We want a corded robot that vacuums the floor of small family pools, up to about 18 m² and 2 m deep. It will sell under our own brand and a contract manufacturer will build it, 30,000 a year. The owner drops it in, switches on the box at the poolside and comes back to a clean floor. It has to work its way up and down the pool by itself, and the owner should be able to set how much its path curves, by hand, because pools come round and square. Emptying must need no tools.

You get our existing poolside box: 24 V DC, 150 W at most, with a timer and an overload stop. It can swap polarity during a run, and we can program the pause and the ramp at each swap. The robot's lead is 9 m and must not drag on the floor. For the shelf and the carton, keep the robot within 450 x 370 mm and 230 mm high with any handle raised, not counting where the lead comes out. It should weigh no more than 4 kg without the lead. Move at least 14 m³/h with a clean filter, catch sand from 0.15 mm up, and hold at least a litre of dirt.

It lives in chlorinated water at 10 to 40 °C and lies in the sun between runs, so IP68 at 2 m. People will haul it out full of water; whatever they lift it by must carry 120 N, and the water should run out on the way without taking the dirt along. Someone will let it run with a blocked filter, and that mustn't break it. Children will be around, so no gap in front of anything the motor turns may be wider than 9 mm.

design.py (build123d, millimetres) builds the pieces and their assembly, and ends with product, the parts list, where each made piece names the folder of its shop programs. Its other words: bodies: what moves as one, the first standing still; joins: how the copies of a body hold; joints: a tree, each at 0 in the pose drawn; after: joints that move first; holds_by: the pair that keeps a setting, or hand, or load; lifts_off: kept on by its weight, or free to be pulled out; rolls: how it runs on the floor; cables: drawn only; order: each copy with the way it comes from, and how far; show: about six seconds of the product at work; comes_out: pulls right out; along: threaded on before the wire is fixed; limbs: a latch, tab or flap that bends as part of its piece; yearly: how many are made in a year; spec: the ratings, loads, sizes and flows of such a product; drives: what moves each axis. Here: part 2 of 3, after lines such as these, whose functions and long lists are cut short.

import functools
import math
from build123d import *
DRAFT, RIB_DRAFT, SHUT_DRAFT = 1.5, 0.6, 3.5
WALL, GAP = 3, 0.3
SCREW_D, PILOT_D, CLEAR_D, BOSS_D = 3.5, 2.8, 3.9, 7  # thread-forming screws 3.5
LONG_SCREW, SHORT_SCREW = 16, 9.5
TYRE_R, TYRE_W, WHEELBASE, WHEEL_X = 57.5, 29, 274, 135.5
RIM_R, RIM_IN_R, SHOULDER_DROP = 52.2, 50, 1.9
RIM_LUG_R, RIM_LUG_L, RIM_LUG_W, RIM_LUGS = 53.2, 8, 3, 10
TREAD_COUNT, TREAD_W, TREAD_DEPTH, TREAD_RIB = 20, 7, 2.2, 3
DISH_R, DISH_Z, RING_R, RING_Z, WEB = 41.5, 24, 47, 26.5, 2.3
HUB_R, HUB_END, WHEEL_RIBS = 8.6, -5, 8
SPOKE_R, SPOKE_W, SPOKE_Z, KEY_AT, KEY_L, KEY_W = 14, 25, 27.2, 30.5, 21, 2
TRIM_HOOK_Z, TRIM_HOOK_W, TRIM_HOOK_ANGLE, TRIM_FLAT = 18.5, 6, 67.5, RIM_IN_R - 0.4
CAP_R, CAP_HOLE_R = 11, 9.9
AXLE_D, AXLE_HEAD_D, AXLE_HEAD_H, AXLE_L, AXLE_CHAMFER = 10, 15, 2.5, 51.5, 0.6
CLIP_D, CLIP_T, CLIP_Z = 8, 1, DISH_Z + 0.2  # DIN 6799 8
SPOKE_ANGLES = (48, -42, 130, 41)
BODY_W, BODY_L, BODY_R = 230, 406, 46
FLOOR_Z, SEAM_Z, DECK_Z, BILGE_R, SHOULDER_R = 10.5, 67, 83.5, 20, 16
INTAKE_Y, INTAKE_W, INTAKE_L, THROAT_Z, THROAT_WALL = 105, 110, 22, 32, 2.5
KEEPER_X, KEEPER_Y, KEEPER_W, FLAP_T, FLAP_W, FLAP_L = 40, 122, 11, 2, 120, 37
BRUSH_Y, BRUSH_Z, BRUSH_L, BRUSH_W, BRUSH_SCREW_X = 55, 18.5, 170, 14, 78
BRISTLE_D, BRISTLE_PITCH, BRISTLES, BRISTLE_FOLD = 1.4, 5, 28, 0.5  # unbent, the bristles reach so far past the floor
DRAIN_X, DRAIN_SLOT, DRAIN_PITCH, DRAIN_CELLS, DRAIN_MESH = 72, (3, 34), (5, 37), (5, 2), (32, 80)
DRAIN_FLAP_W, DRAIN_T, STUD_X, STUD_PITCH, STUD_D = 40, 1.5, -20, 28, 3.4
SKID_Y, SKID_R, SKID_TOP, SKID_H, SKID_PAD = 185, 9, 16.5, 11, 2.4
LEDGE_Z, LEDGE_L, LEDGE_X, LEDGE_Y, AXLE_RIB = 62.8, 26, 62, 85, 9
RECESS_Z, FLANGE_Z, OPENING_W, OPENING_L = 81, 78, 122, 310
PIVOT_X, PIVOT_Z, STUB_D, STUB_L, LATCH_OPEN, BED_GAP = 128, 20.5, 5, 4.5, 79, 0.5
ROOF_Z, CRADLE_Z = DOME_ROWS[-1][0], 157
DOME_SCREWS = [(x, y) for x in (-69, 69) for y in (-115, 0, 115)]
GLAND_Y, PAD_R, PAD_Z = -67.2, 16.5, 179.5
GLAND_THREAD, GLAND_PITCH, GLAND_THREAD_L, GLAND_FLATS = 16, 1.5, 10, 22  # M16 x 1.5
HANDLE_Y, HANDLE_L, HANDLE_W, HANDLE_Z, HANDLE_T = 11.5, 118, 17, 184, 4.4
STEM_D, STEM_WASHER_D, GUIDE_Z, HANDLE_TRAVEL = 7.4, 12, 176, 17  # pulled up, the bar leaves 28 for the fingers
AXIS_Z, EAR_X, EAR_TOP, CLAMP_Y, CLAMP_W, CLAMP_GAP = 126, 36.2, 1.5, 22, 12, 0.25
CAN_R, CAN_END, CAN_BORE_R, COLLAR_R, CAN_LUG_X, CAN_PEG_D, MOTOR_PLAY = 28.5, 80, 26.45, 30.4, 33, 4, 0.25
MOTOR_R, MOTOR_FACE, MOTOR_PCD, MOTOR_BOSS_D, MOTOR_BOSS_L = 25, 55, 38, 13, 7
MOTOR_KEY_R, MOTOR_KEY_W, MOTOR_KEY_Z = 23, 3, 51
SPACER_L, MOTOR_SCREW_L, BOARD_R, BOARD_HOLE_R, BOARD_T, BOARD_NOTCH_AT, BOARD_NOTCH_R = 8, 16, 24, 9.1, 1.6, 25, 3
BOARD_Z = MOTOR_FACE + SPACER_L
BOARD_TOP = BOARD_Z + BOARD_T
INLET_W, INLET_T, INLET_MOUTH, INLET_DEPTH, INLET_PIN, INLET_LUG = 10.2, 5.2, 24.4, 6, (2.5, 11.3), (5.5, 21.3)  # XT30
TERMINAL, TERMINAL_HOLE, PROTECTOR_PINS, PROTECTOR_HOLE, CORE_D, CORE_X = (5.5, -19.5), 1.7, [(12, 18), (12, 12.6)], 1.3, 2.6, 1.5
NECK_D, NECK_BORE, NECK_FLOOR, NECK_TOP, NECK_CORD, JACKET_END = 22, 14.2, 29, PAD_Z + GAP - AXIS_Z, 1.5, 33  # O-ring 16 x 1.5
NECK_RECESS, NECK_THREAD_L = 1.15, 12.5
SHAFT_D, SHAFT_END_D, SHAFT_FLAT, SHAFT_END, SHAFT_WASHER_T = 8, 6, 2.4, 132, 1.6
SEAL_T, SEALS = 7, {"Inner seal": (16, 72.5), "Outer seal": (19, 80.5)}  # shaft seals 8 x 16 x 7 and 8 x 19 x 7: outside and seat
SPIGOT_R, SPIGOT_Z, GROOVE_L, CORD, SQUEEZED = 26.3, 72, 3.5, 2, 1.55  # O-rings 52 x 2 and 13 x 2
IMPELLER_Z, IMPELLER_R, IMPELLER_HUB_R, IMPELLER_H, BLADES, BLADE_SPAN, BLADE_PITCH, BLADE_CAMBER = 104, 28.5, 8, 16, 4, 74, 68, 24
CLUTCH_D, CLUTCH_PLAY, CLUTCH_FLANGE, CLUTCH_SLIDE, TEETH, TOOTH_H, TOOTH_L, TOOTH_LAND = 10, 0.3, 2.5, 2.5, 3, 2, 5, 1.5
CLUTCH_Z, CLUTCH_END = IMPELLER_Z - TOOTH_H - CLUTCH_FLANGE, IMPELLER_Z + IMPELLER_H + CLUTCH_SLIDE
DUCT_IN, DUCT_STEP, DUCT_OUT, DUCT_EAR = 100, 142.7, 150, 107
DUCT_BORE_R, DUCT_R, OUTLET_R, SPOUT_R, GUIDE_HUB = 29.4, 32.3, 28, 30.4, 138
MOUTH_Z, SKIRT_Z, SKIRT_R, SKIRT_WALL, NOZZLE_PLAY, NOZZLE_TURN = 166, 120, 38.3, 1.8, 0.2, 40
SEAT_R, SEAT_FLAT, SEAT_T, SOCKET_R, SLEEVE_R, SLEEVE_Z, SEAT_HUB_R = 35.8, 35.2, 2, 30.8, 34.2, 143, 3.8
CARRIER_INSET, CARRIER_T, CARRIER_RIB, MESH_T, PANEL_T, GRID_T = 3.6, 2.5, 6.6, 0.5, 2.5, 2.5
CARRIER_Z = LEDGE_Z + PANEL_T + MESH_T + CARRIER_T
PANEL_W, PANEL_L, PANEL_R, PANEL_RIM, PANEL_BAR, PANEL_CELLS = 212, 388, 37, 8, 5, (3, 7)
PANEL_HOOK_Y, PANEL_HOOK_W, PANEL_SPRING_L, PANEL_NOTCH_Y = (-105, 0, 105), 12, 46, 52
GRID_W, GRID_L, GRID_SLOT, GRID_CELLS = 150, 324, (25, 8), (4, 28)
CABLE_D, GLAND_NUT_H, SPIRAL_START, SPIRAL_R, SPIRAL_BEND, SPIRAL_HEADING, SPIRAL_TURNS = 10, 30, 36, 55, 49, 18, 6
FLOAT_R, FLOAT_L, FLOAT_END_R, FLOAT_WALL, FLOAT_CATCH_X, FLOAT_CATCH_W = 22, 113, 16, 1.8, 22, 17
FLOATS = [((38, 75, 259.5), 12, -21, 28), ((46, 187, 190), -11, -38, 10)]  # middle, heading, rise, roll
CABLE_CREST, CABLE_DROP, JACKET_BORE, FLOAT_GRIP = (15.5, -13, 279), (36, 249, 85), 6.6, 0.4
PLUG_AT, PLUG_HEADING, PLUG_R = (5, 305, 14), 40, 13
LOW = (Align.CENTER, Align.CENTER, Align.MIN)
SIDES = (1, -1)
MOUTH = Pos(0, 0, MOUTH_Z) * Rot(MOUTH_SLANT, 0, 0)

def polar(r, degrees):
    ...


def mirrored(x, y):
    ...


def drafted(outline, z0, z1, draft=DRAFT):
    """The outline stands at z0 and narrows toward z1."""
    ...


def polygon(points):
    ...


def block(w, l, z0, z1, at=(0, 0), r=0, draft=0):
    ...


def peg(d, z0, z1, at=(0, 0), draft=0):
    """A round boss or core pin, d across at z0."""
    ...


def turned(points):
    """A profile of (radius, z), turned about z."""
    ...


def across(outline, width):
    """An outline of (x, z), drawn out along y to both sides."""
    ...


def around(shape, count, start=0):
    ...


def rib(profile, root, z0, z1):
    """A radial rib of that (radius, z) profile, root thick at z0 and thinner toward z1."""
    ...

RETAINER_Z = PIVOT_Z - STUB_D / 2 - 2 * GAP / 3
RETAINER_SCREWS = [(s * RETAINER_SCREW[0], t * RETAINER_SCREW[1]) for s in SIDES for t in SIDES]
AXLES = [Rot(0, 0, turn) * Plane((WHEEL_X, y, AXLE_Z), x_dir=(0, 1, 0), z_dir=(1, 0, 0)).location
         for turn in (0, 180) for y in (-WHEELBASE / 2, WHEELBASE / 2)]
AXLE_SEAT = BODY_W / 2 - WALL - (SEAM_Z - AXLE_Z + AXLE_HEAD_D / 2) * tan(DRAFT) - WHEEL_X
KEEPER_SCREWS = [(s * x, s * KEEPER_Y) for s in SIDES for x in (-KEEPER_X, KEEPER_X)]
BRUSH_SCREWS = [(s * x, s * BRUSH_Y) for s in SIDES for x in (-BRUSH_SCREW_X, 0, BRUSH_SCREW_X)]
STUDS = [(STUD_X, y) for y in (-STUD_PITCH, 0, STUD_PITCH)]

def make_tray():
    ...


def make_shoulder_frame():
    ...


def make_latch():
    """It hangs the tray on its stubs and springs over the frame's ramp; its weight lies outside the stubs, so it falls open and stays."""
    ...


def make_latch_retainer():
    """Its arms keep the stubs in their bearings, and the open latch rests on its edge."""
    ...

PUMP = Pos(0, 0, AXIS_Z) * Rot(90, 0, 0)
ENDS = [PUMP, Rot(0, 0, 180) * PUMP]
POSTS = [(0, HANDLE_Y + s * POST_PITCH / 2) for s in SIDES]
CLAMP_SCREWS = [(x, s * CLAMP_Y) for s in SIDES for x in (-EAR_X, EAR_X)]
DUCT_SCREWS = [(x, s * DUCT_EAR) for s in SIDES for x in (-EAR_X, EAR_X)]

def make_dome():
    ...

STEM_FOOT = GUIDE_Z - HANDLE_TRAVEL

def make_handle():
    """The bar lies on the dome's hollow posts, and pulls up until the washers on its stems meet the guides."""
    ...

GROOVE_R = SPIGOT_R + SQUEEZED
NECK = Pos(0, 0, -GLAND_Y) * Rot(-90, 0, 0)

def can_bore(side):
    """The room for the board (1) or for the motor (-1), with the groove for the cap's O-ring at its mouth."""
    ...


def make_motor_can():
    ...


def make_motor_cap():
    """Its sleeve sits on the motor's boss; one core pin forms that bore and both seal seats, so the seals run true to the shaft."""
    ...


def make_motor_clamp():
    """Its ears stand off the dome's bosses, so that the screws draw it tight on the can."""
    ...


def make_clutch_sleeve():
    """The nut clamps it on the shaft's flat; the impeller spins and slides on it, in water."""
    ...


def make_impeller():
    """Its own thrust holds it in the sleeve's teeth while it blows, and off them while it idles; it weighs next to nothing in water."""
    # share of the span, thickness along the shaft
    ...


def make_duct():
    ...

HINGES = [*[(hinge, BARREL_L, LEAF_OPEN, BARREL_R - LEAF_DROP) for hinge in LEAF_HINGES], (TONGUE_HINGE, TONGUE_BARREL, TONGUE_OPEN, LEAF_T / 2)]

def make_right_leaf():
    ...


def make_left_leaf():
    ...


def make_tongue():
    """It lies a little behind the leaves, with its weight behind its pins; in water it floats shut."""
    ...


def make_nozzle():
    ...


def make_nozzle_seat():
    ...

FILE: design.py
def make_suppressor_board():
    with BuildPart() as board:
        with BuildSketch():
            Circle(BOARD_R)
            Circle(BOARD_HOLE_R, mode=Mode.SUBTRACT)
            with Locations((0, -BOARD_NOTCH_AT)):
                Circle(BOARD_NOTCH_R, mode=Mode.SUBTRACT)  # passes the can's key
            for d, places in ((3.2, mirrored(MOTOR_PCD / 2, 0)), (1.9, mirrored(*INLET_PIN)), (1, mirrored(*INLET_LUG)), (TERMINAL_HOLE, mirrored(*TERMINAL)), (PROTECTOR_HOLE, PROTECTOR_PINS)):
                with Locations(*places):
                    Circle(d / 2, mode=Mode.SUBTRACT)
        extrude(amount=BOARD_T)
    return board.part


# ---------------------------------------------------------------- filter, guard and valves

PANEL_PITCH = [(size - 2 * PANEL_RIM + PANEL_BAR) / cells for size, cells in zip((PANEL_W, PANEL_L), PANEL_CELLS)]


def panel_windows():
    (nx, ny), (px, py) = PANEL_CELLS, PANEL_PITCH
    with BuildSketch() as windows:
        with GridLocations(px, py, nx, ny):
            RectangleRounded(px - PANEL_BAR, py - PANEL_BAR, 3)
        RectangleRounded(PANEL_W - 2 * PANEL_RIM, PANEL_L - 2 * PANEL_RIM, PANEL_R - PANEL_RIM, mode=Mode.INTERSECT)
    return windows.sketch


PANEL_HOOKS = [Rot(0, 0, turn) * Pos(PANEL_W / 2, y, 0) for turn in (0, 180) for y in PANEL_HOOK_Y]


def make_filter_carrier():
    """Drawn upside down: the panel hangs under it, so that the flow presses the two together."""
    inset, catch = CARRIER_INSET, CARRIER_T + MESH_T + PANEL_T
    with BuildPart() as carrier:
        with BuildSketch():
            RectangleRounded(BODY_W - 2 * inset, BODY_L - 2 * inset, BODY_R - inset)
            add(panel_windows(), mode=Mode.SUBTRACT)
        extrude(amount=CARRIER_T)
        add(block(PANEL_W - 9, PANEL_L - 9, 0, -CARRIER_RIB, r=PANEL_R - 4.5, draft=1) - block(PANEL_W - 12.5, PANEL_L - 12.5, -CARRIER_RIB, 0, r=PANEL_R - 6, draft=1))
        # ribs that lean on the guard grid and the frame's beams when the mesh clogs
        with GridLocations(0, PANEL_PITCH[1], 1, PANEL_CELLS[1] - 1):
            add(block(PANEL_W - 11, 1.7, 0, -CARRIER_RIB, draft=RIB_DRAFT))
        with BuildSketch(Plane.XY.offset(CARRIER_T)):
            RectangleRounded(PANEL_W + 3.4, PANEL_L + 3.4, PANEL_R + 1.7)
            RectangleRounded(PANEL_W + 0.6, PANEL_L + 0.6, PANEL_R + 0.3, mode=Mode.SUBTRACT)
            with GridLocations(PANEL_W, PANEL_HOOK_Y[-1], 2, len(PANEL_HOOK_Y)):
                Rectangle(8, PANEL_SPRING_L + 4, mode=Mode.SUBTRACT)
            with GridLocations(PANEL_W, 2 * PANEL_NOTCH_Y, 2, 2):
                Rectangle(8, 20, mode=Mode.SUBTRACT)  # finger notches
        extrude(amount=PANEL_T)
        # each hook stands on a springy bar between two slots, which lie outside the sealing rib, on the dirty side
        profile = polygon([(0.2, 0), (1.7, 0), (1.5, catch + 2.4), (0.4, catch + 2.4), (-0.6, catch + 0.9), (-0.6, catch + 0.45), (0.2, catch - 0.15)])
        hook = (across(profile, PANEL_HOOK_W) & block(10, PANEL_HOOK_W, 0, catch + 3, draft=SHUT_DRAFT)).solid()
        add([at * block(w, PANEL_SPRING_L, 0, CARRIER_T, (x, 0)) for at in PANEL_HOOKS for x, w in ((-0.8, 2), (2.45, 1.5))], mode=Mode.SUBTRACT)
        add([at * hook for at in PANEL_HOOKS])
    return carrier.part


def make_filter_frame():
    with BuildPart() as frame:
        with BuildSketch():
            RectangleRounded(PANEL_W, PANEL_L, PANEL_R)
            add(panel_windows(), mode=Mode.SUBTRACT)
        extrude(amount=PANEL_T)
    return frame.part


def make_filter_mesh():
    """Woven polyester, 100 micrometres."""
    with BuildPart() as mesh:
        with BuildSketch():
            RectangleRounded(PANEL_W - 2, PANEL_L - 2, PANEL_R - 1)
        extrude(amount=MESH_T)
    return mesh.part


def make_guard_grid():
    (w, l), (nx, ny) = GRID_SLOT, GRID_CELLS
    with BuildPart() as grid:
        with BuildSketch():
            RectangleRounded(GRID_W, GRID_L, 18)
            with GridLocations(w + 3, l + 2.5, nx, ny):
                Rectangle(w, l, mode=Mode.SUBTRACT)
            with Locations(*DOME_SCREWS):
                Circle(CLEAR_D / 2 + 0.3, mode=Mode.SUBTRACT)
        extrude(amount=GRID_T)
    return grid.part


def make_intake_flap():
    with BuildPart() as flap:
        with BuildSketch():
            with Locations((0, (KEEPER_W - FLAP_L) / 2)):
                RectangleRounded(FLAP_W, FLAP_L, 3)
            with PolarLocations(KEEPER_X, 2):
                Circle(CLEAR_D / 2, mode=Mode.SUBTRACT)
        extrude(amount=FLAP_T)
    return flap.part


def make_flap_keeper():
    with BuildPart() as keeper:
        with BuildSketch():
            RectangleRounded(FLAP_W, KEEPER_W, 3)
            with PolarLocations(KEEPER_X, 2):
                Circle(CLEAR_D / 2, mode=Mode.SUBTRACT)
        extrude(amount=WALL)
    return keeper.part


def make_drain_flap():
    stud = turned([(0, 0), (STUD_D / 2, 0), (STUD_D / 2, WALL), (STUD_D / 2 + 0.6, WALL), (STUD_D / 2 - 0.6, WALL + 2.5), (0, WALL + 2.5)])
    with BuildPart() as flap:
        add(block(DRAIN_FLAP_W, DRAIN_MESH[1], 0, -DRAIN_T, ((DRAIN_MESH[0] - DRAIN_FLAP_W) / 2, 0), 4))
        with Locations(*STUDS):
            add(stud)
    return flap.part


def make_drain_mesh():
    """The filter's weave again: it keeps the dirt in while the water runs out."""
    with BuildPart() as mesh:
        with BuildSketch():
            RectangleRounded(*DRAIN_MESH, 3)
        extrude(amount=MESH_T)
    return mesh.part


def make_brush_bar():
    """It lies up in a channel of the tray, so that its bristles are long, fold over and leave the weight on the wheels."""
    with BuildPart() as brush:
        with BuildSketch():
            RectangleRounded(BRUSH_L, BRUSH_W, 4)
            with GridLocations(BRUSH_SCREW_X, 0, 3, 1):
                Circle(CLEAR_D / 2, mode=Mode.SUBTRACT)
        extrude(amount=-WALL)
        rows = [(BRISTLE_PITCH * (k - (BRISTLES - 1) / 2 + s / 4), s * BRUSH_W / 4) for k in range(BRISTLES) for s in SIDES]
        add([peg(BRISTLE_D, -WALL, -BRUSH_Z - BRISTLE_FOLD, at, 0.8) for at in rows if abs(at[0]) > SCREW_D + 1])
    return brush.part


def make_skid():
    with BuildPart() as skid:
        add(peg(2 * SKID_R, 0, -SKID_H, draft=1))
        fillet(skid.faces().sort_by(Axis.Z)[0].edges(), SKID_R - 1.2)
        add(turned([(BOSS_D / 2 - 0.2, 0), (SKID_R - 2, 0), (SKID_R - 2.3, -4), (SKID_R - 4, -7), (BOSS_D / 2, -7)]), mode=Mode.SUBTRACT)
        add(peg(PILOT_D, 0, 2.5 - SKID_H, draft=RIB_DRAFT), mode=Mode.SUBTRACT)
    return skid.part


# ---------------------------------------------------------------- wheels (z along the axle, outward)

def spoke_plan(grow):
    with BuildSketch() as plan:
        Circle(SPOKE_R + grow)
        Polygon((0, -SPOKE_R - grow), (RIM_R, -SPOKE_W / 2 - grow), (RIM_R, SPOKE_W / 2 + grow), (0, SPOKE_R + grow), align=None)
    return plan.sketch


def rim_lugs():
    """They key the tyre to the rim."""
    return around(block(2, RIM_LUG_L, (TYRE_W - RIM_LUG_W) / 2, (TYRE_W + RIM_LUG_W) / 2, (RIM_LUG_R - 1, 0)), RIM_LUGS)


def make_wheel():
    bore, middle, back, waist = AXLE_D / 2 + GAP / 2, TYRE_W / 2, DISH_Z - WEB, (HUB_END + DISH_Z) / 2
    with BuildPart() as wheel:
        add(turned([(bore, waist), (bore + 0.16, HUB_END + 0.5), (bore + 0.6, HUB_END), (HUB_R, HUB_END), (HUB_R + 0.3, back), (DISH_R + 0.8, back),
                    (RING_R - 1.5, RING_Z - WEB), (RIM_IN_R - 0.3, RING_Z - WEB), (RIM_IN_R, 0), (RIM_R - 0.15, 0), (RIM_R, middle),
                    (RIM_R - 0.15, TYRE_W), (RIM_IN_R + 0.2, TYRE_W), (RIM_IN_R + 0.1, RING_Z), (RING_R - 0.1, RING_Z),
                    (RING_R - 0.2, TYRE_W - 0.3), (RING_R - 0.9, TYRE_W - 0.3), (DISH_R, DISH_Z), (bore + 0.16, DISH_Z)]))
        profile = [(HUB_R - 1, 6), (11, 6), (36, back - 1), (DISH_R + 1, back - 1), (RIM_IN_R + 1, 14), (RIM_IN_R + 1, RING_Z - 1), (RING_R - 1.5, RING_Z - 1), (DISH_R, back + 1), (HUB_R - 1, back + 1)]
        add(around(rib(profile, 1.7, RING_Z - 1, 0), WHEEL_RIBS))
        add(rim_lugs())
        # seat, key and catches for the trim
        add(drafted(spoke_plan(0.2), SPOKE_Z, TYRE_W, 0) & peg(2 * RING_R, 0, TYRE_W), mode=Mode.SUBTRACT)
        add(block(KEY_L, KEY_W + 0.2, DISH_Z, TYRE_W, (KEY_AT, 0), KEY_W / 2, 1))
        add(around(block(2, TRIM_HOOK_W + 1, RING_Z - 1, TRIM_HOOK_Z, (RING_R - 1.05, 0), draft=1), 4, TRIM_HOOK_ANGLE))
        add(around(block(2.3, TRIM_HOOK_W + 0.6, RING_Z - WEB, RING_Z, (RING_R + 1.1, 0)), 4, TRIM_HOOK_ANGLE), mode=Mode.SUBTRACT)
    return wheel.part


def make_tyre():
    middle, edge = TYRE_W / 2, TYRE_R - SHOULDER_DROP
    with BuildPart() as tyre:
        with BuildSketch(Plane.XZ) as section:
            with BuildLine():
                grip = RIM_R - 0.35
                Polyline((edge, TYRE_W + 0.5), (grip + 0.15, TYRE_W + 0.5), (grip, middle), (grip + 0.15, -0.5), (edge, -0.5))
                ThreePointArc((edge, -0.5), (TYRE_R, middle), (edge, TYRE_W + 0.5))
            make_face()
            fillet([v for v in section.vertices() if abs(v.X - edge) < 0.01], 2)
        revolve(axis=Axis.Z)
        add(rim_lugs(), mode=Mode.SUBTRACT)
        # two rows of pockets, each open toward its shoulder
        at = (TYRE_R - TREAD_DEPTH + 5, 0)
        pockets = [block(10.4, TREAD_W + 1.5, middle + s * (middle + 1), middle + s * TREAD_RIB / 2, (at[0] - 0.3, 0), draft=2) for s in SIDES]
        add([p for pocket in pockets for p in around(pocket, TREAD_COUNT)], mode=Mode.SUBTRACT)
    return tyre.part


def make_wheel_trim():
    with BuildPart() as trim:
        add(drafted(spoke_plan(0), DISH_Z, TYRE_W, 1) & turned([(0, DISH_Z), (DISH_R - 0.2, DISH_Z), (DISH_R + 2.9, SPOKE_Z), (RING_R + 1, SPOKE_Z), (RING_R + 1, TYRE_W), (0, TYRE_W)]))
        add(drafted(spoke_plan(-1.8), DISH_Z, SPOKE_Z, 1), mode=Mode.SUBTRACT)
        add(turned([(RING_R + 0.1, RING_Z), (RIM_IN_R - 0.1, RING_Z), (RIM_IN_R - 0.15, TYRE_W), (RING_R + 0.15, TYRE_W)]))
        add(block(2, 20, RING_Z, TYRE_W, (TRIM_FLAT + 1, 0)), mode=Mode.SUBTRACT)  # a flat that hides the gate's stub
        leg = polygon([(RING_R + 0.2, RING_Z + 0.5), (RING_R + 0.1, TRIM_HOOK_Z), (RING_R - 0.5, TRIM_HOOK_Z), (RING_R - 0.5, TRIM_HOOK_Z - 0.5),
                       (RING_R + 0.4, TRIM_HOOK_Z - 2.2), (RING_R + 1.2, TRIM_HOOK_Z - 2.2), (RING_R + 1.4, RING_Z + 0.5)])
        add(around((across(leg, 10) & block(200, TRIM_HOOK_W, RING_Z + 0.5, 10, draft=SHUT_DRAFT)).solid(), 4, TRIM_HOOK_ANGLE))
        with BuildSketch(Plane.XY.offset(SPOKE_Z)):
            Circle(CAP_HOLE_R)
            with Locations((KEY_AT, 0)):
                SlotOverall(KEY_L + 0.3, KEY_W + 0.4)
        extrude(amount=TYRE_W - SPOKE_Z, mode=Mode.SUBTRACT)
    return trim.part


def make_hub_cap():
    neck = CAP_HOLE_R - 0.1
    with BuildPart() as cap:
        add(turned([(0, TYRE_W + 1.3), (CAP_R - 0.6, TYRE_W + 1.3), (CAP_R, TYRE_W + 0.7), (CAP_R, TYRE_W), (neck, TYRE_W), (neck, SPOKE_Z), (neck + 0.4, SPOKE_Z - 0.2),
                    (neck - 0.3, DISH_Z + 0.6), (neck - 1, DISH_Z + 0.6), (neck - 1.2, TYRE_W), (0, TYRE_W)]))
    return cap.part


def make_stub_axle():
    r, tip = AXLE_D / 2, AXLE_SEAT + AXLE_L
    with BuildPart() as axle:
        add(turned([(0, AXLE_SEAT - AXLE_HEAD_H), (AXLE_HEAD_D / 2, AXLE_SEAT - AXLE_HEAD_H), (AXLE_HEAD_D / 2, AXLE_SEAT), (r, AXLE_SEAT), (r, CLIP_Z), (CLIP_D / 2, CLIP_Z),
                    (CLIP_D / 2, CLIP_Z + CLIP_T + 0.05), (r, CLIP_Z + CLIP_T + 0.05), (r, tip - AXLE_CHAMFER), (r - AXLE_CHAMFER, tip), (0, tip)]))
    return axle.part


# ---------------------------------------------------------------- floats (x along the cable)

def capsule(inset):
    """Half of a float, below its seam."""
    with BuildPart() as half:
        Cylinder(FLOAT_R - inset, FLOAT_L - 2 * inset, rotation=(0, 90, 0))
        fillet(half.edges().filter_by(GeomType.CIRCLE), FLOAT_END_R - inset)
        split(bisect_by=Plane.XY, keep=Keep.BOTTOM)
    return half.part


def float_bore(d):
    return Rot(0, 90, 0) * peg(d, -FLOAT_L, FLOAT_L)


def make_float_shell():
    r, inside = FLOAT_R, FLOAT_R - FLOAT_WALL
    side = lambda points, x, width: Pos(x, 0, 0) * Rot(0, 0, 90) * across(polygon(points), width)
    standing = lambda points, x, width: (side(points, x, width + 1) & block(width, 3 * r, -12, 7, (x, 0), draft=RIB_DRAFT)).solid()
    with BuildPart() as shell:
        add(capsule(0))
        for x in (-FLOAT_CATCH_X, FLOAT_CATCH_X):
            add([side([(s * (r - 1), 0), (s * (r + 0.7), 0), (s * (r + 0.5), -2.5), (s * (r - 1), -2.5)], x, FLOAT_CATCH_W) for s in SIDES])
        add(capsule(FLOAT_WALL), mode=Mode.SUBTRACT)
        add(float_bore(CABLE_D - FLOAT_GRIP), mode=Mode.SUBTRACT)
        # a lip between the windows keeps the other half from sliding off the hooks
        add(standing([(-inside - 0.5, -5), (-inside - 0.5, 0), (0.1 - inside, 0), (0.4 - inside, 2.5), (1.5 - inside, 2.5), (1.7 - inside, -9)], 0, FLOAT_CATCH_W - 5))
        for x in (-FLOAT_CATCH_X, FLOAT_CATCH_X):
            # two hooks on one side, two windows on the other: both halves come from one mould
            hook = [(inside - 3, -11.5), (inside + 0.5, -5), (inside + 0.5, 0), (inside - 1.4, 0), (inside - 1.4, 3.2), (inside + 0.55, 3.2), (inside + 0.45, 3.7), (inside - 1.7, 6), (inside - 2.8, 6)]
            add(standing(hook, x, FLOAT_CATCH_W - 3))
            add(side([(-r - 2, -3.1), (2.5 - inside, -3.1), (2.5 - inside, -6.5), (-r - 2, -6.8)], x, FLOAT_CATCH_W - 2), mode=Mode.SUBTRACT)
            add(side([(r - 1, -3.1), (r + 2, -3.1), (r + 2, -8), (r - 1.3, -8)], x, FLOAT_CATCH_W - 2), mode=Mode.SUBTRACT)
            add(block(FLOAT_CATCH_W - 2, 3, -r, 4 - r, (x, -7), draft=1), mode=Mode.SUBTRACT)
    return shell.part


def make_float_core():
    with BuildPart() as core:
        add(capsule(FLOAT_WALL))
        add(block(2 * FLOAT_L, 2 * (FLOAT_R - FLOAT_WALL - 3.3), 0, -FLOAT_R, draft=2), mode=Mode.INTERSECT)
        add(float_bore(CABLE_D), mode=Mode.SUBTRACT)
    return core.part


# ---------------------------------------------------------------- bought parts

def make_tapping_screw(length):
    with BuildPart() as screw:
        add(turned([(0, 2.9), (2.25, 2.9), (3.3, 1.6), (3.3, 0), (SCREW_D / 2, 0), (SCREW_D / 2, 2.8 - length), (0.35, -length), (0, -length)]))
        add([block(3.6, 0.8, 1.2, 3), block(0.8, 3.6, 1.2, 3)], mode=Mode.SUBTRACT)
    return screw.part


def make_motor_screw():
    with BuildPart() as screw:
        add(turned([(0, 2.4), (1.6, 2.4), (2.8, 1.1), (2.8, 0), (1.5, 0), (1.5, -MOTOR_SCREW_L), (0, -MOTOR_SCREW_L)]))
    return screw.part


def make_ring(bore, outside, height):
    with BuildPart() as ring:
        Cylinder(outside / 2, height, align=LOW)
        Cylinder(bore / 2, height, align=LOW, mode=Mode.SUBTRACT)
    return ring.part


def make_nut(flats, thread, height, collar=0):
    with BuildPart() as nut:
        with BuildSketch():
            RegularPolygon(flats / 2, 6, major_radius=False)
        extrude(amount=height)
        if collar:
            add(peg(flats - 0.6, height, height + collar))
        add(peg(thread, 0, height + collar), mode=Mode.SUBTRACT)
    return nut.part


def make_o_ring(bore, cord=CORD):
    with BuildPart() as ring:
        Torus((bore + cord) / 2, cord / 2)
    return ring.part


def make_e_clip():
    with BuildPart() as clip:
        with BuildSketch():
            Circle(CLIP_D)
            Circle(CLIP_D / 2, mode=Mode.SUBTRACT)
            Polygon((0, -3.4), (9, -3.6), (9, 3.6), (0, 3.4), align=None, mode=Mode.SUBTRACT)
        extrude(amount=CLIP_T)
    return clip.part


def make_shaft_seal(seat):
    """Its rubber case is 0.2 larger than its seat."""
    r, lip = seat / 2 + 0.1, SHAFT_D / 2
    with BuildPart() as seal:
        add(turned([(r - 0.4, 0), (r, 0.8), (r, SEAL_T), (r - 1.4, SEAL_T), (r - 1.4, 2), (lip + 2, 2), (lip + 2, 6), (lip + 0.8, 6),
                    (lip - 0.1, 4.8), (lip + 0.6, 2), (lip - 0.1, 0.6), (lip + 0.8, 0)]))
    return seal.part


SHIELD_Z = MOTOR_FACE - 9


def make_motor_stator():
    """Tube, magnets, brushes, and two end shields that hold the motor's own ball bearings."""
    bore, boss, tip = SHAFT_D / 2 + 0.03, MOTOR_BOSS_D / 2, MOTOR_FACE + MOTOR_BOSS_L
    shield = [(MOTOR_R, MOTOR_FACE), (boss, MOTOR_FACE), (boss, tip - 0.5), (boss - 0.5, tip), (bore, tip), (bore, SHIELD_Z), (MOTOR_R - 2, SHIELD_Z)]
    with BuildPart() as stator:
        add(turned([*shield, (MOTOR_R - 2, 24), (17.5, 24), (17.5, -40), (MOTOR_R - 2, -40), *[(r, -z) for r, z in shield[::-1]]]))
        add([block(14.6, 6, 35, SHIELD_Z, at) for at in mirrored(15.8, 0)])  # brush holders
        add([peg(TERMINAL_HOLE - 0.2, MOTOR_FACE, BOARD_TOP + 1.5, at) for at in mirrored(*TERMINAL)])
        add([peg(3, MOTOR_FACE, MOTOR_FACE - 8, at) for at in mirrored(MOTOR_PCD / 2, 0)], mode=Mode.SUBTRACT)
        add(block(MOTOR_KEY_W + 0.2, 4, MOTOR_KEY_Z - 1, MOTOR_FACE, (0, GAP - MOTOR_KEY_R - 2)), mode=Mode.SUBTRACT)
    return stator.part


def make_motor_rotor():
    """A cone at each shoulder leads the seals' lips onto their polished tracks."""
    r, end_r, collar, shoulder = SHAFT_D / 2, SHAFT_END_D / 2, SHIELD_Z - 0.05, CLUTCH_Z - SHAFT_WASHER_T
    end = [(5.5, collar), (r, collar), (r, shoulder - 1.5), (r - 0.4, shoulder), (end_r, shoulder), (end_r, SHAFT_END - 0.5), (end_r - 0.5, SHAFT_END), (0, SHAFT_END)]
    with BuildPart() as rotor:
        armature = [(5.5, -45), (14, -44), (14, -38), (17, -38), (17, 24), (14, 24), (14, 30), (8.2, 32), (8.2, 44), (5.5, 44)]
        add(turned([(x, -z) for x, z in end[::-1]] + armature + end))
        add([block(4, 8, s * CLUTCH_Z, s * SHAFT_END, (s * (SHAFT_FLAT + 2), 0)) for s in SIDES], mode=Mode.SUBTRACT)
    return rotor.part


def make_gap_filler():
    """It carries the motor's heat to the can and the water: 0.6 K/W in all."""
    with BuildPart() as filler:
        add(can_bore(-1) & peg(2 * CAN_R, -MOTOR_FACE, MOTOR_KEY_Z - 2))
        add(peg(2 * MOTOR_R, -MOTOR_FACE, MOTOR_FACE), mode=Mode.SUBTRACT)
    return filler.part

def make_thermal_protector():
    """It lies on the brush shield, in series with the motor."""
    (x, top), (_, low) = PROTECTOR_PINS
    with BuildPart() as protector:
        add(block(18, 7.4, MOTOR_FACE, MOTOR_FACE + 3.6, (x - 11.5, (top + low) / 2), 1))
        for at in PROTECTOR_PINS:
            add(block(4, 1.2, MOTOR_FACE + 1.2, MOTOR_FACE + 2.4, (x - 1.4, at[1])))
            add(peg(PROTECTOR_HOLE - 0.2, MOTOR_FACE + 2, BOARD_TOP + 1.5, at))
    return protector.part


def inlet_nose(grow, z0, z1):
    """The keyed nose of the XT30 pair, along the neck."""
    w, t = INLET_W / 2 - 0.8 + grow, INLET_T / 2 - 0.7 + grow
    return drafted(polygon([(-w, -t), (w - 1, -t), (w, 1 - t), (w, t - 1), (w - 1, t), (-w, t)]), z0, z1, 0)


def make_supply_socket():
    back = INLET_MOUTH - 9
    with BuildPart() as socket:
        add(NECK * block(INLET_W, INLET_T, back, INLET_MOUTH))
        add(NECK * inlet_nose(0.05, INLET_MOUTH - INLET_DEPTH, INLET_MOUTH), mode=Mode.SUBTRACT)
        for x, y in mirrored(*INLET_PIN):
            add(NECK * block(1.8, 1.8, y - 0.9, back, (x, 0)))
            add(peg(1.7, -GLAND_Y, BOARD_Z - 1.5, (x, y)))
    return socket.part


def make_pump_plug():
    """Moulded on the cable. It passes through the neck's thread, and its shoulder under the gland takes a pull on the cable."""
    with BuildPart() as plug:
        add(inlet_nose(0, INLET_MOUTH - INLET_DEPTH + 0.2, INLET_MOUTH))
        add(block(INLET_W, INLET_T, INLET_MOUTH, NECK_FLOOR + 1, r=0.6))
        add(peg(NECK_BORE - 0.8, NECK_FLOOR + 1, NECK_TOP - GLAND_THREAD_L - GAP))
        add(peg(CABLE_D, JACKET_END, NECK_TOP), mode=Mode.SUBTRACT)
    return plug.part


def spiral_frame(run):
    """A place on the gland's axis, run millimetres above its seat; the spiral bends with the cable."""
    if run <= SPIRAL_START:
        return Rot(0, 0, -SPIRAL_HEADING) * Pos(0, 0, run)
    bend = math.degrees((run - SPIRAL_START) / SPIRAL_R)
    return Rot(0, 0, -SPIRAL_HEADING) * Pos(0, SPIRAL_R, SPIRAL_START) * Rot(-bend, 0, 0) * Pos(0, -SPIRAL_R, 0)


SPIRAL_END = SPIRAL_START + SPIRAL_R * math.radians(SPIRAL_BEND)


def make_spiral_gland():
    first, last, steps = GLAND_NUT_H - 3, SPIRAL_END - 8, 12 * SPIRAL_TURNS
    coil = Edge.make_spline([(spiral_frame(first + (last - first) * k / steps) * Pos(*polar(8.4 - 0.9 * k / steps, 150 - 30 * k), 0)).position for k in range(steps + 1)])
    with BuildPart() as gland:
        add(turned([(0, -GLAND_THREAD_L), (GLAND_THREAD / 2, -GLAND_THREAD_L), (GLAND_THREAD / 2, 0), (10.5, 0), (10.5, 10), (11.9, 10), (11.9, GLAND_NUT_H - 3), (10.5, GLAND_NUT_H), (0, GLAND_NUT_H)]))
        add([make_nut(GLAND_FLATS, GLAND_THREAD, 7), Pos(0, 0, 9) * make_nut(24.2, GLAND_THREAD, 11)])
        add(Solid.sweep(Face(Wire.make_circle(2.3, Plane(coil @ 0, z_dir=coil % 0))), coil, is_frenet=True))
        add(spiral_frame(SPIRAL_END - 6) * turned([(CABLE_D / 2 + 0.3, -6), (9.3, -6), (9.1, 6), (CABLE_D / 2 + 0.3, 6)]))
        add(turned([(0, -GLAND_THREAD_L), (5.5, -GLAND_THREAD_L), (5.5, 10), (4.7, 12), (4.7, 20), (5.5, 22), (5.5, GLAND_NUT_H), (0, GLAND_NUT_H)]), mode=Mode.SUBTRACT)  # its seal grips the cable
    return gland.part


def make_plug():
    with BuildPart() as plug:
        add(turned([(CABLE_D / 2, 0), (7, 0), (10, 18), (10, 40), (PLUG_R, 40), (PLUG_R, 56), (10.5, 56), (10.5, 44), (0, 44), (0, 20), (CABLE_D / 2, 20)]))
        add([peg(2.5, 44, 54, (s * 3.5, 0)) for s in SIDES] + [block(2, 3, 44, 54, (0, 9.5))])
    return plug.part


# ---------------------------------------------------------------- places

FLIP = Rot(180, 0, 0)
HALVES = [Location(), Rot(0, 0, 180)]
WHEELS = [at * Rot(0, 0, angle) for at, angle in zip(AXLES, SPOKE_ANGLES)]
GLAND = Pos(0, GLAND_Y, AXIS_Z + NECK_TOP)
FLOAT_PLACES = [Pos(*middle) * Rot(0, 0, 90 - heading) * Rot(0, -rise, 0) * Rot(roll, 0, 0) for middle, heading, rise, roll in FLOATS]
PLUG = Pos(*PLUG_AT) * Rot(0, 0, PLUG_HEADING) * Rot(-90, 0, 0)


@functools.cache
def cable_path():
    """From the pump's plug through the gland and the floats to the supply's plug."""
    gland = [(GLAND * spiral_frame(run)).position for run in (JACKET_END - NECK_TOP, SPIRAL_START, (SPIRAL_START + SPIRAL_END) / 2, SPIRAL_END)]
    first, second = (Edge.make_line(*[(at * Pos(s * FLOAT_L / 2, 0, 0)).position for s in (-1, 1)]) for at in FLOAT_PLACES)
    spiral, plug = Edge.make_three_point_arc(*gland[1:]), Edge.make_line(PLUG.position, (PLUG * Pos(0, 0, 20)).position)
    link = lambda a, b, *through: Edge.make_spline([a @ 1, *map(Vector, through), b @ 0], tangents=[a % 1, b % 0], scale=False)
    return Wire([Edge.make_line(*gland[:2]), spiral, link(spiral, first, CABLE_CREST), first, link(first, second), second, link(second, plug, CABLE_DROP), plug])


def make_cable():
    """The jacket of the floating cable; the rest of its 9 m, between the floats and the plug, is left out"""
    with BuildPart() as jacket:
        with BuildSketch(Plane.XY.offset(cable_path().position_at(0).Z)):
            with Locations((0, GLAND_Y)):
                Circle(CABLE_D / 2)
                Circle(JACKET_BORE / 2, mode=Mode.SUBTRACT)
        sweep(path=cable_path())
    return jacket.part


if __name__ == "__main__":
    wheel, tyre, trim, hub_cap, axle, e_clip = make_wheel(), make_tyre(), make_wheel_trim(), make_hub_cap(), make_stub_axle(), make_e_clip()
    latch, intake_flap, keeper, drain_flap, brush, skid = make_latch(), make_intake_flap(), make_flap_keeper(), make_drain_flap(), make_brush_bar(), make_skid()
    motor_cap, clamp, sleeve, impeller, duct = make_motor_cap(), make_motor_clamp(), make_clutch_sleeve(), make_impeller(), make_duct()
    nozzle, seat, right_leaf, left_leaf, tongue = make_nozzle(), make_nozzle_seat(), make_right_leaf(), make_left_leaf(), make_tongue()
    float_shell, float_core = make_float_shell(), make_float_core()
    long_screw, short_screw, motor_screw = make_tapping_screw(LONG_SCREW), make_tapping_screw(SHORT_SCREW), make_motor_screw()
    inner_seal, outer_seal = (make_shaft_seal(seat) for seat, _ in SEALS.values())
    cap_o_ring, nozzle_o_ring, cushion = make_o_ring(SPIGOT_R + GROOVE_R - CORD), make_o_ring(2 * SPOUT_R - 0.4), make_o_ring(MOTOR_BOSS_D)
    shaft_washer, shaft_nut, wide_washer = make_ring(6.4, 12, SHAFT_WASHER_T), make_nut(10, SHAFT_END_D, 5.2, 1.8), make_ring(4.3, 12, 1)
    stem_washer, spacer, retainer, drain_mesh = make_ring(4.3, STEM_WASHER_D, 1), make_ring(3.2, 6, SPACER_L), make_latch_retainer(), make_drain_mesh()
    assembly = Compound(children=[
        Location() * make_tray(),  # Tray-1
        *[at * Pos(0, KEEPER_Y, THROAT_Z) * intake_flap for at in HALVES],  # Intake flap
        *[at * Pos(0, KEEPER_Y, THROAT_Z + FLAP_T) * keeper for at in HALVES],  # Flap keeper
        *[Pos(*at, THROAT_Z + FLAP_T + WALL) * long_screw for at in KEEPER_SCREWS],  # Keeper screw
        *[at * Pos(DRAIN_X, 0, FLOOR_Z) * drain_flap for at in HALVES],  # Drain flap
        *[at * Pos(DRAIN_X, 0, FLOOR_Z + WALL) * drain_mesh for at in HALVES],  # Drain mesh
        *[at * Pos(0, BRUSH_Y, BRUSH_Z) * brush for at in HALVES],  # Brush bar
        *[Pos(*at, BRUSH_Z - WALL) * FLIP * long_screw for at in BRUSH_SCREWS],  # Brush screw
        *[at * Pos(0, SKID_Y, SKID_TOP) * skid for at in HALVES],  # Skid
        *[at * Pos(0, SKID_Y, SKID_TOP + SKID_PAD) * short_screw for at in HALVES],  # Skid screw
        *[at * axle for at in AXLES],  # Stub axle
        *[at * Pos(0, 0, CLIP_Z) * e_clip for at in WHEELS],  # Axle clip
        *[at * wheel for at in WHEELS],  # Wheel
        *[at * tyre for at in WHEELS],  # Tyre
        *[at * trim for at in WHEELS],  # Wheel trim
        *[at * hub_cap for at in WHEELS],  # Hub cap
        Pos(0, 0, CARRIER_Z) * FLIP * make_filter_carrier(),  # Filter carrier-1
        Pos(0, 0, LEDGE_Z + PANEL_T) * make_filter_mesh(),  # Filter mesh-1
        Pos(0, 0, LEDGE_Z) * make_filter_frame(),  # Filter frame-1
        Location() * make_shoulder_frame(),  # Shoulder frame-1
        *[at * latch for at in HALVES],  # Latch
        *[at * Pos(0, 0, RETAINER_Z - WALL) * retainer for at in HALVES],  # Latch retainer
        *[Pos(*at, RETAINER_Z - WALL) * FLIP * short_screw for at in RETAINER_SCREWS],  # Retainer screw
        Location() * make_dome(),  # Dome-1
        Pos(0, 0, FLANGE_Z - GRID_T) * make_guard_grid(),  # Guard grid-1
        *[Pos(*at, FLANGE_Z - GRID_T) * FLIP * long_screw for at in DOME_SCREWS],  # Dome screw
        Pos(0, HANDLE_Y, HANDLE_Z) * make_handle(),  # Handle-1
        *[Pos(*at, STEM_FOOT - 1) * stem_washer for at in POSTS],  # Handle washer
        *[Pos(*at, STEM_FOOT - 1) * FLIP * long_screw for at in POSTS],  # Handle screw
        PUMP * make_motor_can(),  # Motor can-1
        PUMP * make_motor_stator(),  # Motor stator-1
        PUMP * make_motor_rotor(),  # Motor rotor-1
        PUMP * Pos(0, 0, BOARD_Z) * make_suppressor_board(),  # Suppressor board-1
        PUMP * make_supply_socket(),  # Supply socket-1
        PUMP * make_thermal_protector(),  # Thermal protector-1
        *[PUMP * Pos(*at, MOTOR_FACE) * spacer for at in mirrored(MOTOR_PCD / 2, 0)],  # Board spacer
        *[PUMP * Pos(*at, BOARD_TOP) * motor_screw for at in mirrored(MOTOR_PCD / 2, 0)],  # Motor screw
        PUMP * make_gap_filler(),  # Gap filler-1
        *[end * Pos(0, 0, MOTOR_FACE + SQUEEZED / 2) * cushion for end in ENDS],  # Motor O ring
        *[end * motor_cap for end in ENDS],  # Motor cap
        *[end * Pos(0, 0, CAN_END - GROOVE_L / 2 - GAP) * cap_o_ring for end in ENDS],  # Cap O ring
        *[end * Pos(0, 0, SEALS["Inner seal"][1]) * inner_seal for end in ENDS],  # Inner seal
        *[end * Pos(0, 0, SEALS["Outer seal"][1]) * outer_seal for end in ENDS],  # Outer seal
        *[end * Pos(s * CAN_LUG_X, 0, CAN_END + WALL) * long_screw for end in ENDS for s in SIDES],  # Cap screw
        *[end * Pos(0, 0, CLUTCH_Z) * sleeve for end in ENDS],  # Clutch sleeve
        *[end * Pos(0, 0, IMPELLER_Z) * impeller for end in ENDS],  # Impeller
        *[end * Pos(0, 0, z) * shaft_washer for z in (CLUTCH_END, CLUTCH_Z - SHAFT_WASHER_T) for end in ENDS],  # Impeller washer
        *[end * Pos(0, 0, CLUTCH_END + SHAFT_WASHER_T) * shaft_nut for end in ENDS],  # Impeller nut
        *[Pos(0, s * CLAMP_Y, AXIS_Z) * clamp for s in SIDES],  # Motor clamp
        *[Pos(*at, AXIS_Z + EAR_TOP - CLAMP_GAP - WALL) * FLIP * long_screw for at in CLAMP_SCREWS],  # Clamp screw
        *[end * duct for end in ENDS],  # Duct
        *[Pos(*at, AXIS_Z - EAR_TOP) * FLIP * long_screw for at in DUCT_SCREWS],  # Duct screw
        *[end * Pos(0, 0, SLEEVE_Z + 1.2) * nozzle_o_ring for end in ENDS],  # Nozzle O ring
        *[end * nozzle for end in ENDS],  # Nozzle
        *[end * seat for end in ENDS],  # Nozzle seat
        *[end * Pos(0, 0, GUIDE_HUB - 1.2) * wide_washer for end in ENDS],  # Nozzle washer
        *[end * Pos(0, 0, GUIDE_HUB - 1.2) * FLIP * short_screw for end in ENDS],  # Nozzle screw
        *[end * MOUTH * right_leaf for end in ENDS],  # Right leaf
        *[end * MOUTH * left_leaf for end in ENDS],  # Left leaf
        *[end * MOUTH * tongue for end in ENDS],  # Tongue
        GLAND * make_spiral_gland(),  # Spiral gland-1
        GLAND * Pos(0, 0, -NECK_RECESS / 2) * make_o_ring(GLAND_THREAD, NECK_CORD),  # Gland O ring-1
        PUMP * NECK * make_pump_plug(),  # Pump plug-1
        *[at * half * float_shell for at in FLOAT_PLACES for half in (Location(), FLIP)],  # Float shell
        *[at * half * float_core for at in FLOAT_PLACES for half in (Location(), FLIP)],  # Float core
        Location() * make_cable(),  # Cable-1
        PLUG * make_plug(),  # Plug-1
    ])


def copies(name, count):
    return [f"{name}-{k + 1}" for k in range(count)]


def spot(place, *point):
    return [round(v, 3) for v in (place * Pos(*point)).position]


def way(place, *direction):
    return [round(b - a, 3) for a, b in zip(spot(place, 0, 0, 0), spot(place, *direction))]


def made(name, material, finish, **more):
    return {name: {"folder": name.lower().replace(" ", "_"), "material": material, "finish": finish, **more}}


def put(names, direction, travel, **more):
    return {"put": names, "from": direction, "travel": travel, **more}


DARK, WHITE, PALE, GREY, TURQUOISE = "#14171f plastic", "#f3f4f6 plastic", "#e6ddd2 plastic", "#b4bcc6 plastic", "#1fc8d8 plastic"
STAINLESS = {"material": "stainless steel 316", "finish": "stainless steel"}
MOTOR = "DC motor 24 V 75 W 2800 rpm, brushed, 50 x 110, with end shields and stainless ball bearings, double stainless shaft"
LEAD = "floating cable 2 x 1.5 mm2, foamed jacket, 9 m, with keyed supply plug and locking ring and a moulded XT30 plug, 24 V 10 A"
UP, DOWN = [0, 0, 1], [0, 0, -1]
CORNERS = ["front right", "rear right", "rear left", "front left"]
END_NAMES = ["front", "rear"]
FLAPS = ["Right leaf", "Left leaf", "Tongue"]
HOOK_ROOT, HOOK_BEND = PIVOT_Z + STUB_D - 1, 4

wheel_steps = [step for k, at in enumerate(WHEELS, 1) for step in (
    put([f"Stub axle-{k}"], way(at, 0, 0, -1), 60),
    {"group": f"wheel {k}", "steps": [{"put": [f"Wheel-{k}"]}, put([f"Tyre-{k}"], way(at, 0, 0, 1), 35)]},
    put([f"@wheel {k}"], way(at, 0, 0, 1), 45),
    put([f"Axle clip-{k}"], way(at, -1, 0, 0), 14),
    put([f"Wheel trim-{k}"], way(at, 0, 0, 1), 20),
    put([f"Hub cap-{k}"], way(at, 0, 0, 1), 12))]

FRONT, REAR = [0, -1, 0], [0, 1, 0]

motor_steps = [
    {"put": ["Motor stator-1", "Motor rotor-1"]},
    put(["Motor O ring-1"], FRONT, 80), put(["Motor O ring-2"], REAR, 80), put(copies("Board spacer", 2), FRONT, 15),
    {"group": "board", "steps": [{"put": ["Suppressor board-1"]}, put(["Supply socket-1"], FRONT, 10), put(["Thermal protector-1"], REAR, 10)]},
    put(["@board"], FRONT, 80), put(copies("Motor screw", 2), FRONT, 25)]

# The seals go in packed with grease, which fills the room between each pair.
pump_steps = [
    {"put": ["Motor can-1"]},
    {"group": "motor", "steps": motor_steps}, put(["@motor"], REAR, 220), {"put": ["Gap filler-1"], "in_place": "poured"},
    *[step for k, end in enumerate(ENDS, 1) for out in [way(end, 0, 0, 1)] for back in [way(end, 0, 0, -1)] for step in (
        {"group": f"cap {k}", "steps": [{"put": [f"Motor cap-{k}"]}, *[put([f"{seal}-{k}"], out, 20) for seal in SEALS], put([f"Cap O ring-{k}"], back, 25)]},
        put([f"@cap {k}"], out, 80),
        put([f"Cap screw-{2 * k - 1}", f"Cap screw-{2 * k}"], out, 20), put([f"Impeller washer-{k + 2}"], out, 40),
        put([f"Clutch sleeve-{k}"], out, 40), put([f"Impeller-{k}"], out, 35), put([f"Impeller washer-{k}"], out, 12), put([f"Impeller nut-{k}"], out, 12))]]

# The gland comes loose on the cable: the plug is pushed home, the gland screwed in after it, and then its nut tightened.
lead_steps = [
    {"put": ["Spiral gland-1"]}, put(["Gland O ring-1"], DOWN, 12),
    {"put": ["Cable-1", "Plug-1", "Pump plug-1"], "in_place": "threaded"}]

outlet_steps = [step for k, end in enumerate(ENDS, 1) for out in [way(end, 0, 0, 1)] for back in [way(end, 0, 0, -1)] for slant in [way(end * MOUTH, 0, 0, -1)] for step in (
    {"group": f"outlet {k}", "steps": [
        {"put": [f"Nozzle-{k}"]},
        *[{"put": [f"{flap}-{k}"], "path": [[5 * v for v in slant], [55 * v for v in back]]} for flap in FLAPS],
        put([f"Nozzle seat-{k}"], back, 55), put([f"Nozzle O ring-{k}"], back, 30), put([f"Duct-{k}"], back, 40),
        put([f"Nozzle washer-{k}"], back, 45), put([f"Nozzle screw-{k}"], back, 55)]},
    put([f"@outlet {k}"], out, 100))]

float_steps = [step for k, at in enumerate(FLOAT_PLACES) for step in (
    put([f"{name}-{2 * k + half}"], way(at, 0, 0, side), 25) for name in ("Float core", "Float shell") for half, side in ((1, -1), (2, 1)))]

cover_steps = [
    {"put": ["Dome-1"]},
    put(["Handle-1"], UP, 30), put(copies("Handle washer", 2), DOWN, 100), put(copies("Handle screw", 2), DOWN, 100),
    {"group": "pump", "steps": pump_steps}, put(["@pump"], DOWN, 110),
    put(copies("Motor clamp", 2), DOWN, 50), put(copies("Clamp screw", 4), DOWN, 60),
    *outlet_steps, put(copies("Duct screw", 4), DOWN, 60),
    put(["Shoulder frame-1"], DOWN, 25), put(["Guard grid-1"], DOWN, 20), put(copies("Dome screw", 6), DOWN, 25),
    {"group": "lead", "steps": lead_steps}, put(["@lead"], UP, 40)]

chassis_steps = [
    {"put": ["Tray-1"]},
    put(copies("Intake flap", 2), UP, 45), put(copies("Flap keeper", 2), UP, 45), put(copies("Keeper screw", 4), UP, 55),
    put(copies("Drain mesh", 2), UP, 60), put(copies("Drain flap", 2), DOWN, 10),
    put(copies("Brush bar", 2), DOWN, 12), put(copies("Brush screw", len(BRUSH_SCREWS)), DOWN, 30),
    *[put([f"Latch-{k}"], DOWN, 45, turn={"at": spot(at, PIVOT_X, 0, PIVOT_Z), "axis": way(at, 0, 1, 0), "angle": 60}) for k, at in enumerate(HALVES, 1)],
    put(copies("Latch retainer", 2), DOWN, 15), put(copies("Retainer screw", 4), DOWN, 20),
    put(copies("Skid", 2), DOWN, 10), put(copies("Skid screw", 2), UP, 65),
    *wheel_steps,
    {"group": "panel", "steps": [{"put": ["Filter frame-1"]}, put(["Filter mesh-1"], UP, 5)]},
    {"group": "filter", "steps": [{"put": ["Filter carrier-1"]}, put(["@panel"], DOWN, 10)]}, put(["@filter"], UP, 15)]


def core_way(side):
    """One core, from its pin in the supply's plug along the jacket to its contact in the pump's plug."""
    runs = [(cable_path() @ (k / 40), cable_path() % (k / 40)) for k in range(40, -1, -1)]
    frames = [Plane(point, x_dir=Vector(1, 0, 0) - along * along.X, z_dir=along).location for point, along in runs]
    return [*[(at, (side * CORE_X, 0, 0), (0, 0, -1)) for at in frames], (PUMP * NECK, (side * INLET_PIN[0], 0, INLET_MOUTH), (0, 0, -1))]


def cable(d, finish, points):
    return {"d": d, "finish": finish, "through": [["cover", spot(at, *point), way(at, *direction)] for at, point, direction in points]}


product = {
    "name": "Corded jet-driven robotic pool cleaner",
    "yearly": 30000,
    "pieces": {
        **made("Tray", "ASA", DARK), **made("Shoulder frame", "ASA", DARK), **made("Dome", "ASA", WHITE), **made("Handle", "PBT-GF30", WHITE),
        **made("Latch", "PP-GF30", "#33363a plastic"), **made("Latch retainer", "ASA", DARK),
        **made("Nozzle", "ASA", DARK), **made("Nozzle seat", "ASA", DARK), **made("Duct", "ASA", DARK),
        **made("Right leaf", "ASA", GREY), **made("Left leaf", "ASA", GREY), **made("Tongue", "PP", GREY),
        **made("Motor can", "PBT-GF30", "black plastic",
               threads=[{"male": False, "d": GLAND_THREAD, "pitch": GLAND_PITCH, "from": spot(NECK, 0, 0, NECK_TOP), "to": spot(NECK, 0, 0, NECK_TOP - NECK_THREAD_L)}]),
        **made("Motor cap", "PBT-GF30", "black plastic"), **made("Motor clamp", "ASA", DARK),
        **made("Impeller", "PP-GF30", "black plastic"), **made("Clutch sleeve", "acetal (POM)", "black plastic"), **made("Suppressor board", "FR4", "green"),
        **made("Guard grid", "PP", "grey plastic"), **made("Filter carrier", "PP", "grey plastic"), **made("Filter frame", "PP", WHITE),
        **made("Filter mesh", "fabric", "white fabric"), **made("Drain mesh", "fabric", "white fabric"),
        **made("Intake flap", "silicone", "light grey rubber"), **made("Flap keeper", "ASA", DARK), **made("Drain flap", "silicone", "black rubber"),
        **made("Brush bar", "TPE", "black rubber"), **made("Skid", "acetal (POM)", PALE),
        **made("Wheel", "PP", PALE), **made("Tyre", "TPE", "#10141c rubber"), **made("Wheel trim", "ASA", "black plastic"),
        **made("Hub cap", "PP", "#12d2c0 plastic"), **made("Stub axle", "stainless steel 316", "stainless steel"),
        **made("Float shell", "PP", TURQUOISE), **made("Float core", "foam", "white foam"),
        **{f"{name} screw": {"bought": f"TAPPING {SCREW_D}x{LONG_SCREW}", **STAINLESS} for name in ("Keeper", "Brush", "Dome", "Cap", "Clamp", "Duct", "Handle")},
        **{f"{name} screw": {"bought": f"TAPPING {SCREW_D}x{SHORT_SCREW}", **STAINLESS} for name in ("Skid", "Retainer", "Nozzle")},
        "Nozzle washer": {"bought": "wide washer DIN 9021 4.3 x 12 x 1", "grams": 0.8, **STAINLESS},
        "Handle washer": {"bought": "wide washer DIN 9021 4.3 x 12 x 1", "grams": 0.8, **STAINLESS},
        "Motor screw": {"bought": f"ISO7045 M3x{MOTOR_SCREW_L}", **STAINLESS},  # with a thread-locking patch
        "Board spacer": {"bought": f"spacer sleeve 3.2 x 6 x {SPACER_L}", "material": "brass", "finish": "brass", "grams": 1.4},
        "Impeller washer": {"bought": "ISO7089 M6", **STAINLESS},
        "Impeller nut": {"bought": "ISO7040 M6", **STAINLESS},
        "Axle clip": {"bought": "DIN6799 8", **STAINLESS},
        **{name: {"bought": f"twin-lip shaft seal {SHAFT_D} x {seat} x {SEAL_T}, stainless spring", "material": "rubber NBR", "finish": "black rubber", "grams": 3} for name, (seat, _) in SEALS.items()},
        "Cap O ring": {"bought": "ORING 52x2", "material": "rubber NBR"},
        "Motor O ring": {"bought": "ORING 13x2", "material": "rubber NBR"},  # the pair holds the motor between the caps, and takes up the can's length
        "Gland O ring": {"bought": "ORING 16x1.5", "material": "rubber EPDM"},
        "Nozzle O ring": {"bought": "ORING 60x2", "material": "rubber EPDM"},  # 50 Shore A, squeezed 15%: about 0.5 N m to turn
        "Motor stator": {"bought": MOTOR, "material": "steel", "finish": "zinc steel", "grams": 570,
                         "threads": [{"male": False, "d": 3, "pitch": 0.5, "from": [s * MOTOR_PCD / 2, 0, MOTOR_FACE], "to": [s * MOTOR_PCD / 2, 0, MOTOR_FACE - 8]} for s in SIDES]},
        "Motor rotor": {"bought": MOTOR, "grams": 470, **STAINLESS,
                        "threads": [{"male": True, "d": SHAFT_END_D, "pitch": 1, "from": [0, 0, s * (CLUTCH_END - 1)], "to": [0, 0, s * SHAFT_END]} for s in SIDES]},
        # No silicone in the can: its vapour ruins brushes and contacts.
        "Gap filler": {"bought": "thermally conductive soft polyurethane potting compound, 1 W/m K", "material": "polyurethane rubber", "finish": "grey rubber", "grams": 24},
        "Thermal protector": {"bought": "bimetal motor protector 24 V in an insulating case, self-resetting thermal cut-out, holds 5 A, opens at 6 A or 100 C", "material": "PBT-GF30", "finish": "white plastic", "grams": 2},
        "Supply socket": {"bought": "XT30PW-M board socket, 2 poles, keyed, 15 A", "material": "PA6", "finish": "yellow plastic", "grams": 1.5},
        "Spiral gland": {"bought": "spiral cable gland M16 x 1.5, IP68", "material": "PA6", "finish": "black plastic", "grams": 18,
                         "threads": [{"male": True, "d": GLAND_THREAD, "pitch": GLAND_PITCH, "from": [0, 0, 0], "to": [0, 0, -GLAND_THREAD_L]}]},
        "Cable": {"bought": LEAD, "material": "TPU", "finish": "#0a4fd0 plastic", "grams": 45},  # 68 g a metre, against 78 of buoyancy; the drawn length only
        "Pump plug": {"bought": LEAD, "material": "PA6", "finish": "black plastic", "grams": 3},
        "Plug": {"bought": LEAD, "material": "PA6", "finish": "black plastic", "grams": 25},
    },
    "bodies": {
        "chassis": ["Tray-1"],
        **{f"{corner} wheel": [f"{name}-{k}" for name in ("Wheel", "Tyre", "Wheel trim", "Hub cap")] for k, corner in enumerate(CORNERS, 1)},
        "cover": [c for name, count in {
            "Dome": 1, "Shoulder frame": 1, "Guard grid": 1, "Dome screw": 6, "Motor can": 1, "Motor stator": 1, "Suppressor board": 1, "Motor screw": 2,
            "Supply socket": 1, "Thermal protector": 1, "Board spacer": 2, "Gap filler": 1, "Motor O ring": 2,
            "Motor cap": 2, "Cap O ring": 2, "Inner seal": 2, "Outer seal": 2, "Cap screw": 4, "Motor clamp": 2, "Clamp screw": 4,
            "Duct": 2, "Duct screw": 4, "Nozzle O ring": 2, "Spiral gland": 1, "Gland O ring": 1, "Pump plug": 1,
            "Cable": 1, "Plug": 1, "Float shell": 4, "Float core": 4}.items() for c in copies(name, count)],
        "rotor": ["Motor rotor-1", *copies("Clutch sleeve", 2), *copies("Impeller washer", 4), *copies("Impeller nut", 2)],
        **{f"{end} impeller": [f"Impeller-{k}"] for k, end in enumerate(END_NAMES, 1)},
        "handle": ["Handle-1", *copies("Handle washer", 2), *copies("Handle screw", 2)],
        "right latch": ["Latch-1"],
        "left latch": ["Latch-2"],
        **{f"{end} nozzle": [f"{name}-{k}" for name in ("Nozzle", "Nozzle seat", "Nozzle washer", "Nozzle screw")] for k, end in enumerate(END_NAMES, 1)},
        **{f"{end} {flap.lower()}": [f"{flap}-{k}"] for k, end in enumerate(END_NAMES, 1) for flap in FLAPS},
    },
    "joins": [
        *[[f"{a}-{k}", f"{b}-{k}", how] for k in range(1, 5) for a, b, how in (("Tyre", "Wheel", "press"), ("Wheel trim", "Wheel", "snap"), ("Hub cap", "Wheel trim", "snap"))],
        *[[axle, "Tray-1", "press"] for axle in copies("Stub axle", 4)],
        *[[flap, "Tray-1", "snap"] for flap in copies("Drain flap", 2)],
        *[[f"{a}-{k}", f"{b}-{k}", how] for k in (1, 2) for a, b, how in (("Nozzle seat", "Nozzle", "weld"), ("Inner seal", "Motor cap", "press"), ("Outer seal", "Motor cap", "press"))],
        *[[name, "Suppressor board-1", "solder"] for name in ("Supply socket-1", "Thermal protector-1", "Motor stator-1")],
        *[[strap, "Motor can-1", "clamp"] for strap in copies("Motor clamp", 2)],
        *[["Gap filler-1", name, "glue"] for name in ("Motor can-1", "Motor stator-1")],
        ["Filter frame-1", "Tray-1", "rests"], ["Filter frame-1", "Filter carrier-1", "snap"],
        ["Filter mesh-1", "Filter frame-1", "weld"], *[[mesh, "Tray-1", "weld"] for mesh in copies("Drain mesh", 2)],  # a hot plate melts the plastic into the weave
        ["Float shell-2", "Float shell-1", "snap"], ["Float shell-4", "Float shell-3", "snap"],
        *[[name, "Cable-1", "clamp"] for name in ("Spiral gland-1", *copies("Float shell", 4))],
    ],
    "joints": [
        *[{"name": f"{corner} wheel", "type": "hinge", "on": "chassis", "moves": f"{corner} wheel", "at": spot(at, 0, 0, 0), "axis": [1, 0, 0]} for corner, at in zip(CORNERS, AXLES)],
        # With both latches open the cover only rests on the tray, and is lifted off by hand along no guide
        {"name": "cover", "type": "slide", "on": "chassis", "moves": "cover", "at": [0, 0, SEAM_Z], "axis": UP, "range": [0, 60], "comes_out": True, "lifts_off": True,
         "after": {"right latch": 40, "left latch": 40}},
        {"name": "pump", "type": "hinge", "on": "cover", "moves": "rotor", "at": [0, 0, AXIS_Z], "axis": [0, 1, 0]},
        *[{"name": f"{name} clutch", "type": "turn-slide", "on": "rotor", "moves": f"{name} impeller", "at": spot(end, 0, 0, IMPELLER_Z), "axis": way(end, 0, 0, 1),
           "range": {"slide": [0, CLUTCH_SLIDE]}, "after": {f"{name} clutch.slide": CLUTCH_SLIDE}, "holds_by": "load"} for name, end in zip(END_NAMES, ENDS)],
        {"name": "handle", "type": "slide", "on": "cover", "moves": "handle", "at": [0, HANDLE_Y, ROOF_Z], "axis": UP, "range": [0, HANDLE_TRAVEL], "holds_by": "hand"},
        *[{"name": f"{side} latch", "type": "hinge", "on": "chassis", "moves": f"{side} latch", "at": spot(at, PIVOT_X, 0, PIVOT_Z), "axis": way(at, 0, 1, 0),
           "range": [0, LATCH_OPEN], "holds_by": [f"{side} hook", "Shoulder frame-1"], "after": {f"{side} hook": HOOK_BEND}} for side, at in zip(("right", "left"), HALVES)],
        *[{"name": f"{name} nozzle", "type": "hinge", "on": "cover", "moves": f"{name} nozzle", "at": spot(end, 0, 0, DUCT_OUT), "axis": way(end, 0, 0, 1),
           "range": [-NOZZLE_TURN, NOZZLE_TURN], "holds_by": [f"Nozzle O ring-{k}", f"Nozzle seat-{k}"]} for k, (name, end) in enumerate(zip(END_NAMES, ENDS), 1)],
        *[{"name": f"{name} {flap.lower()}", "type": "hinge", "on": f"{name} nozzle", "moves": f"{name} {flap.lower()}", "at": spot(end * MOUTH * hinge, 0, 0, 0),
           "axis": way(end * MOUTH * hinge, 0, 0, -1), "range": [0, swing], "holds_by": "load"} for name, end in zip(END_NAMES, ENDS) for flap, (hinge, _, swing, _) in zip(FLAPS, HINGES)],
    ],
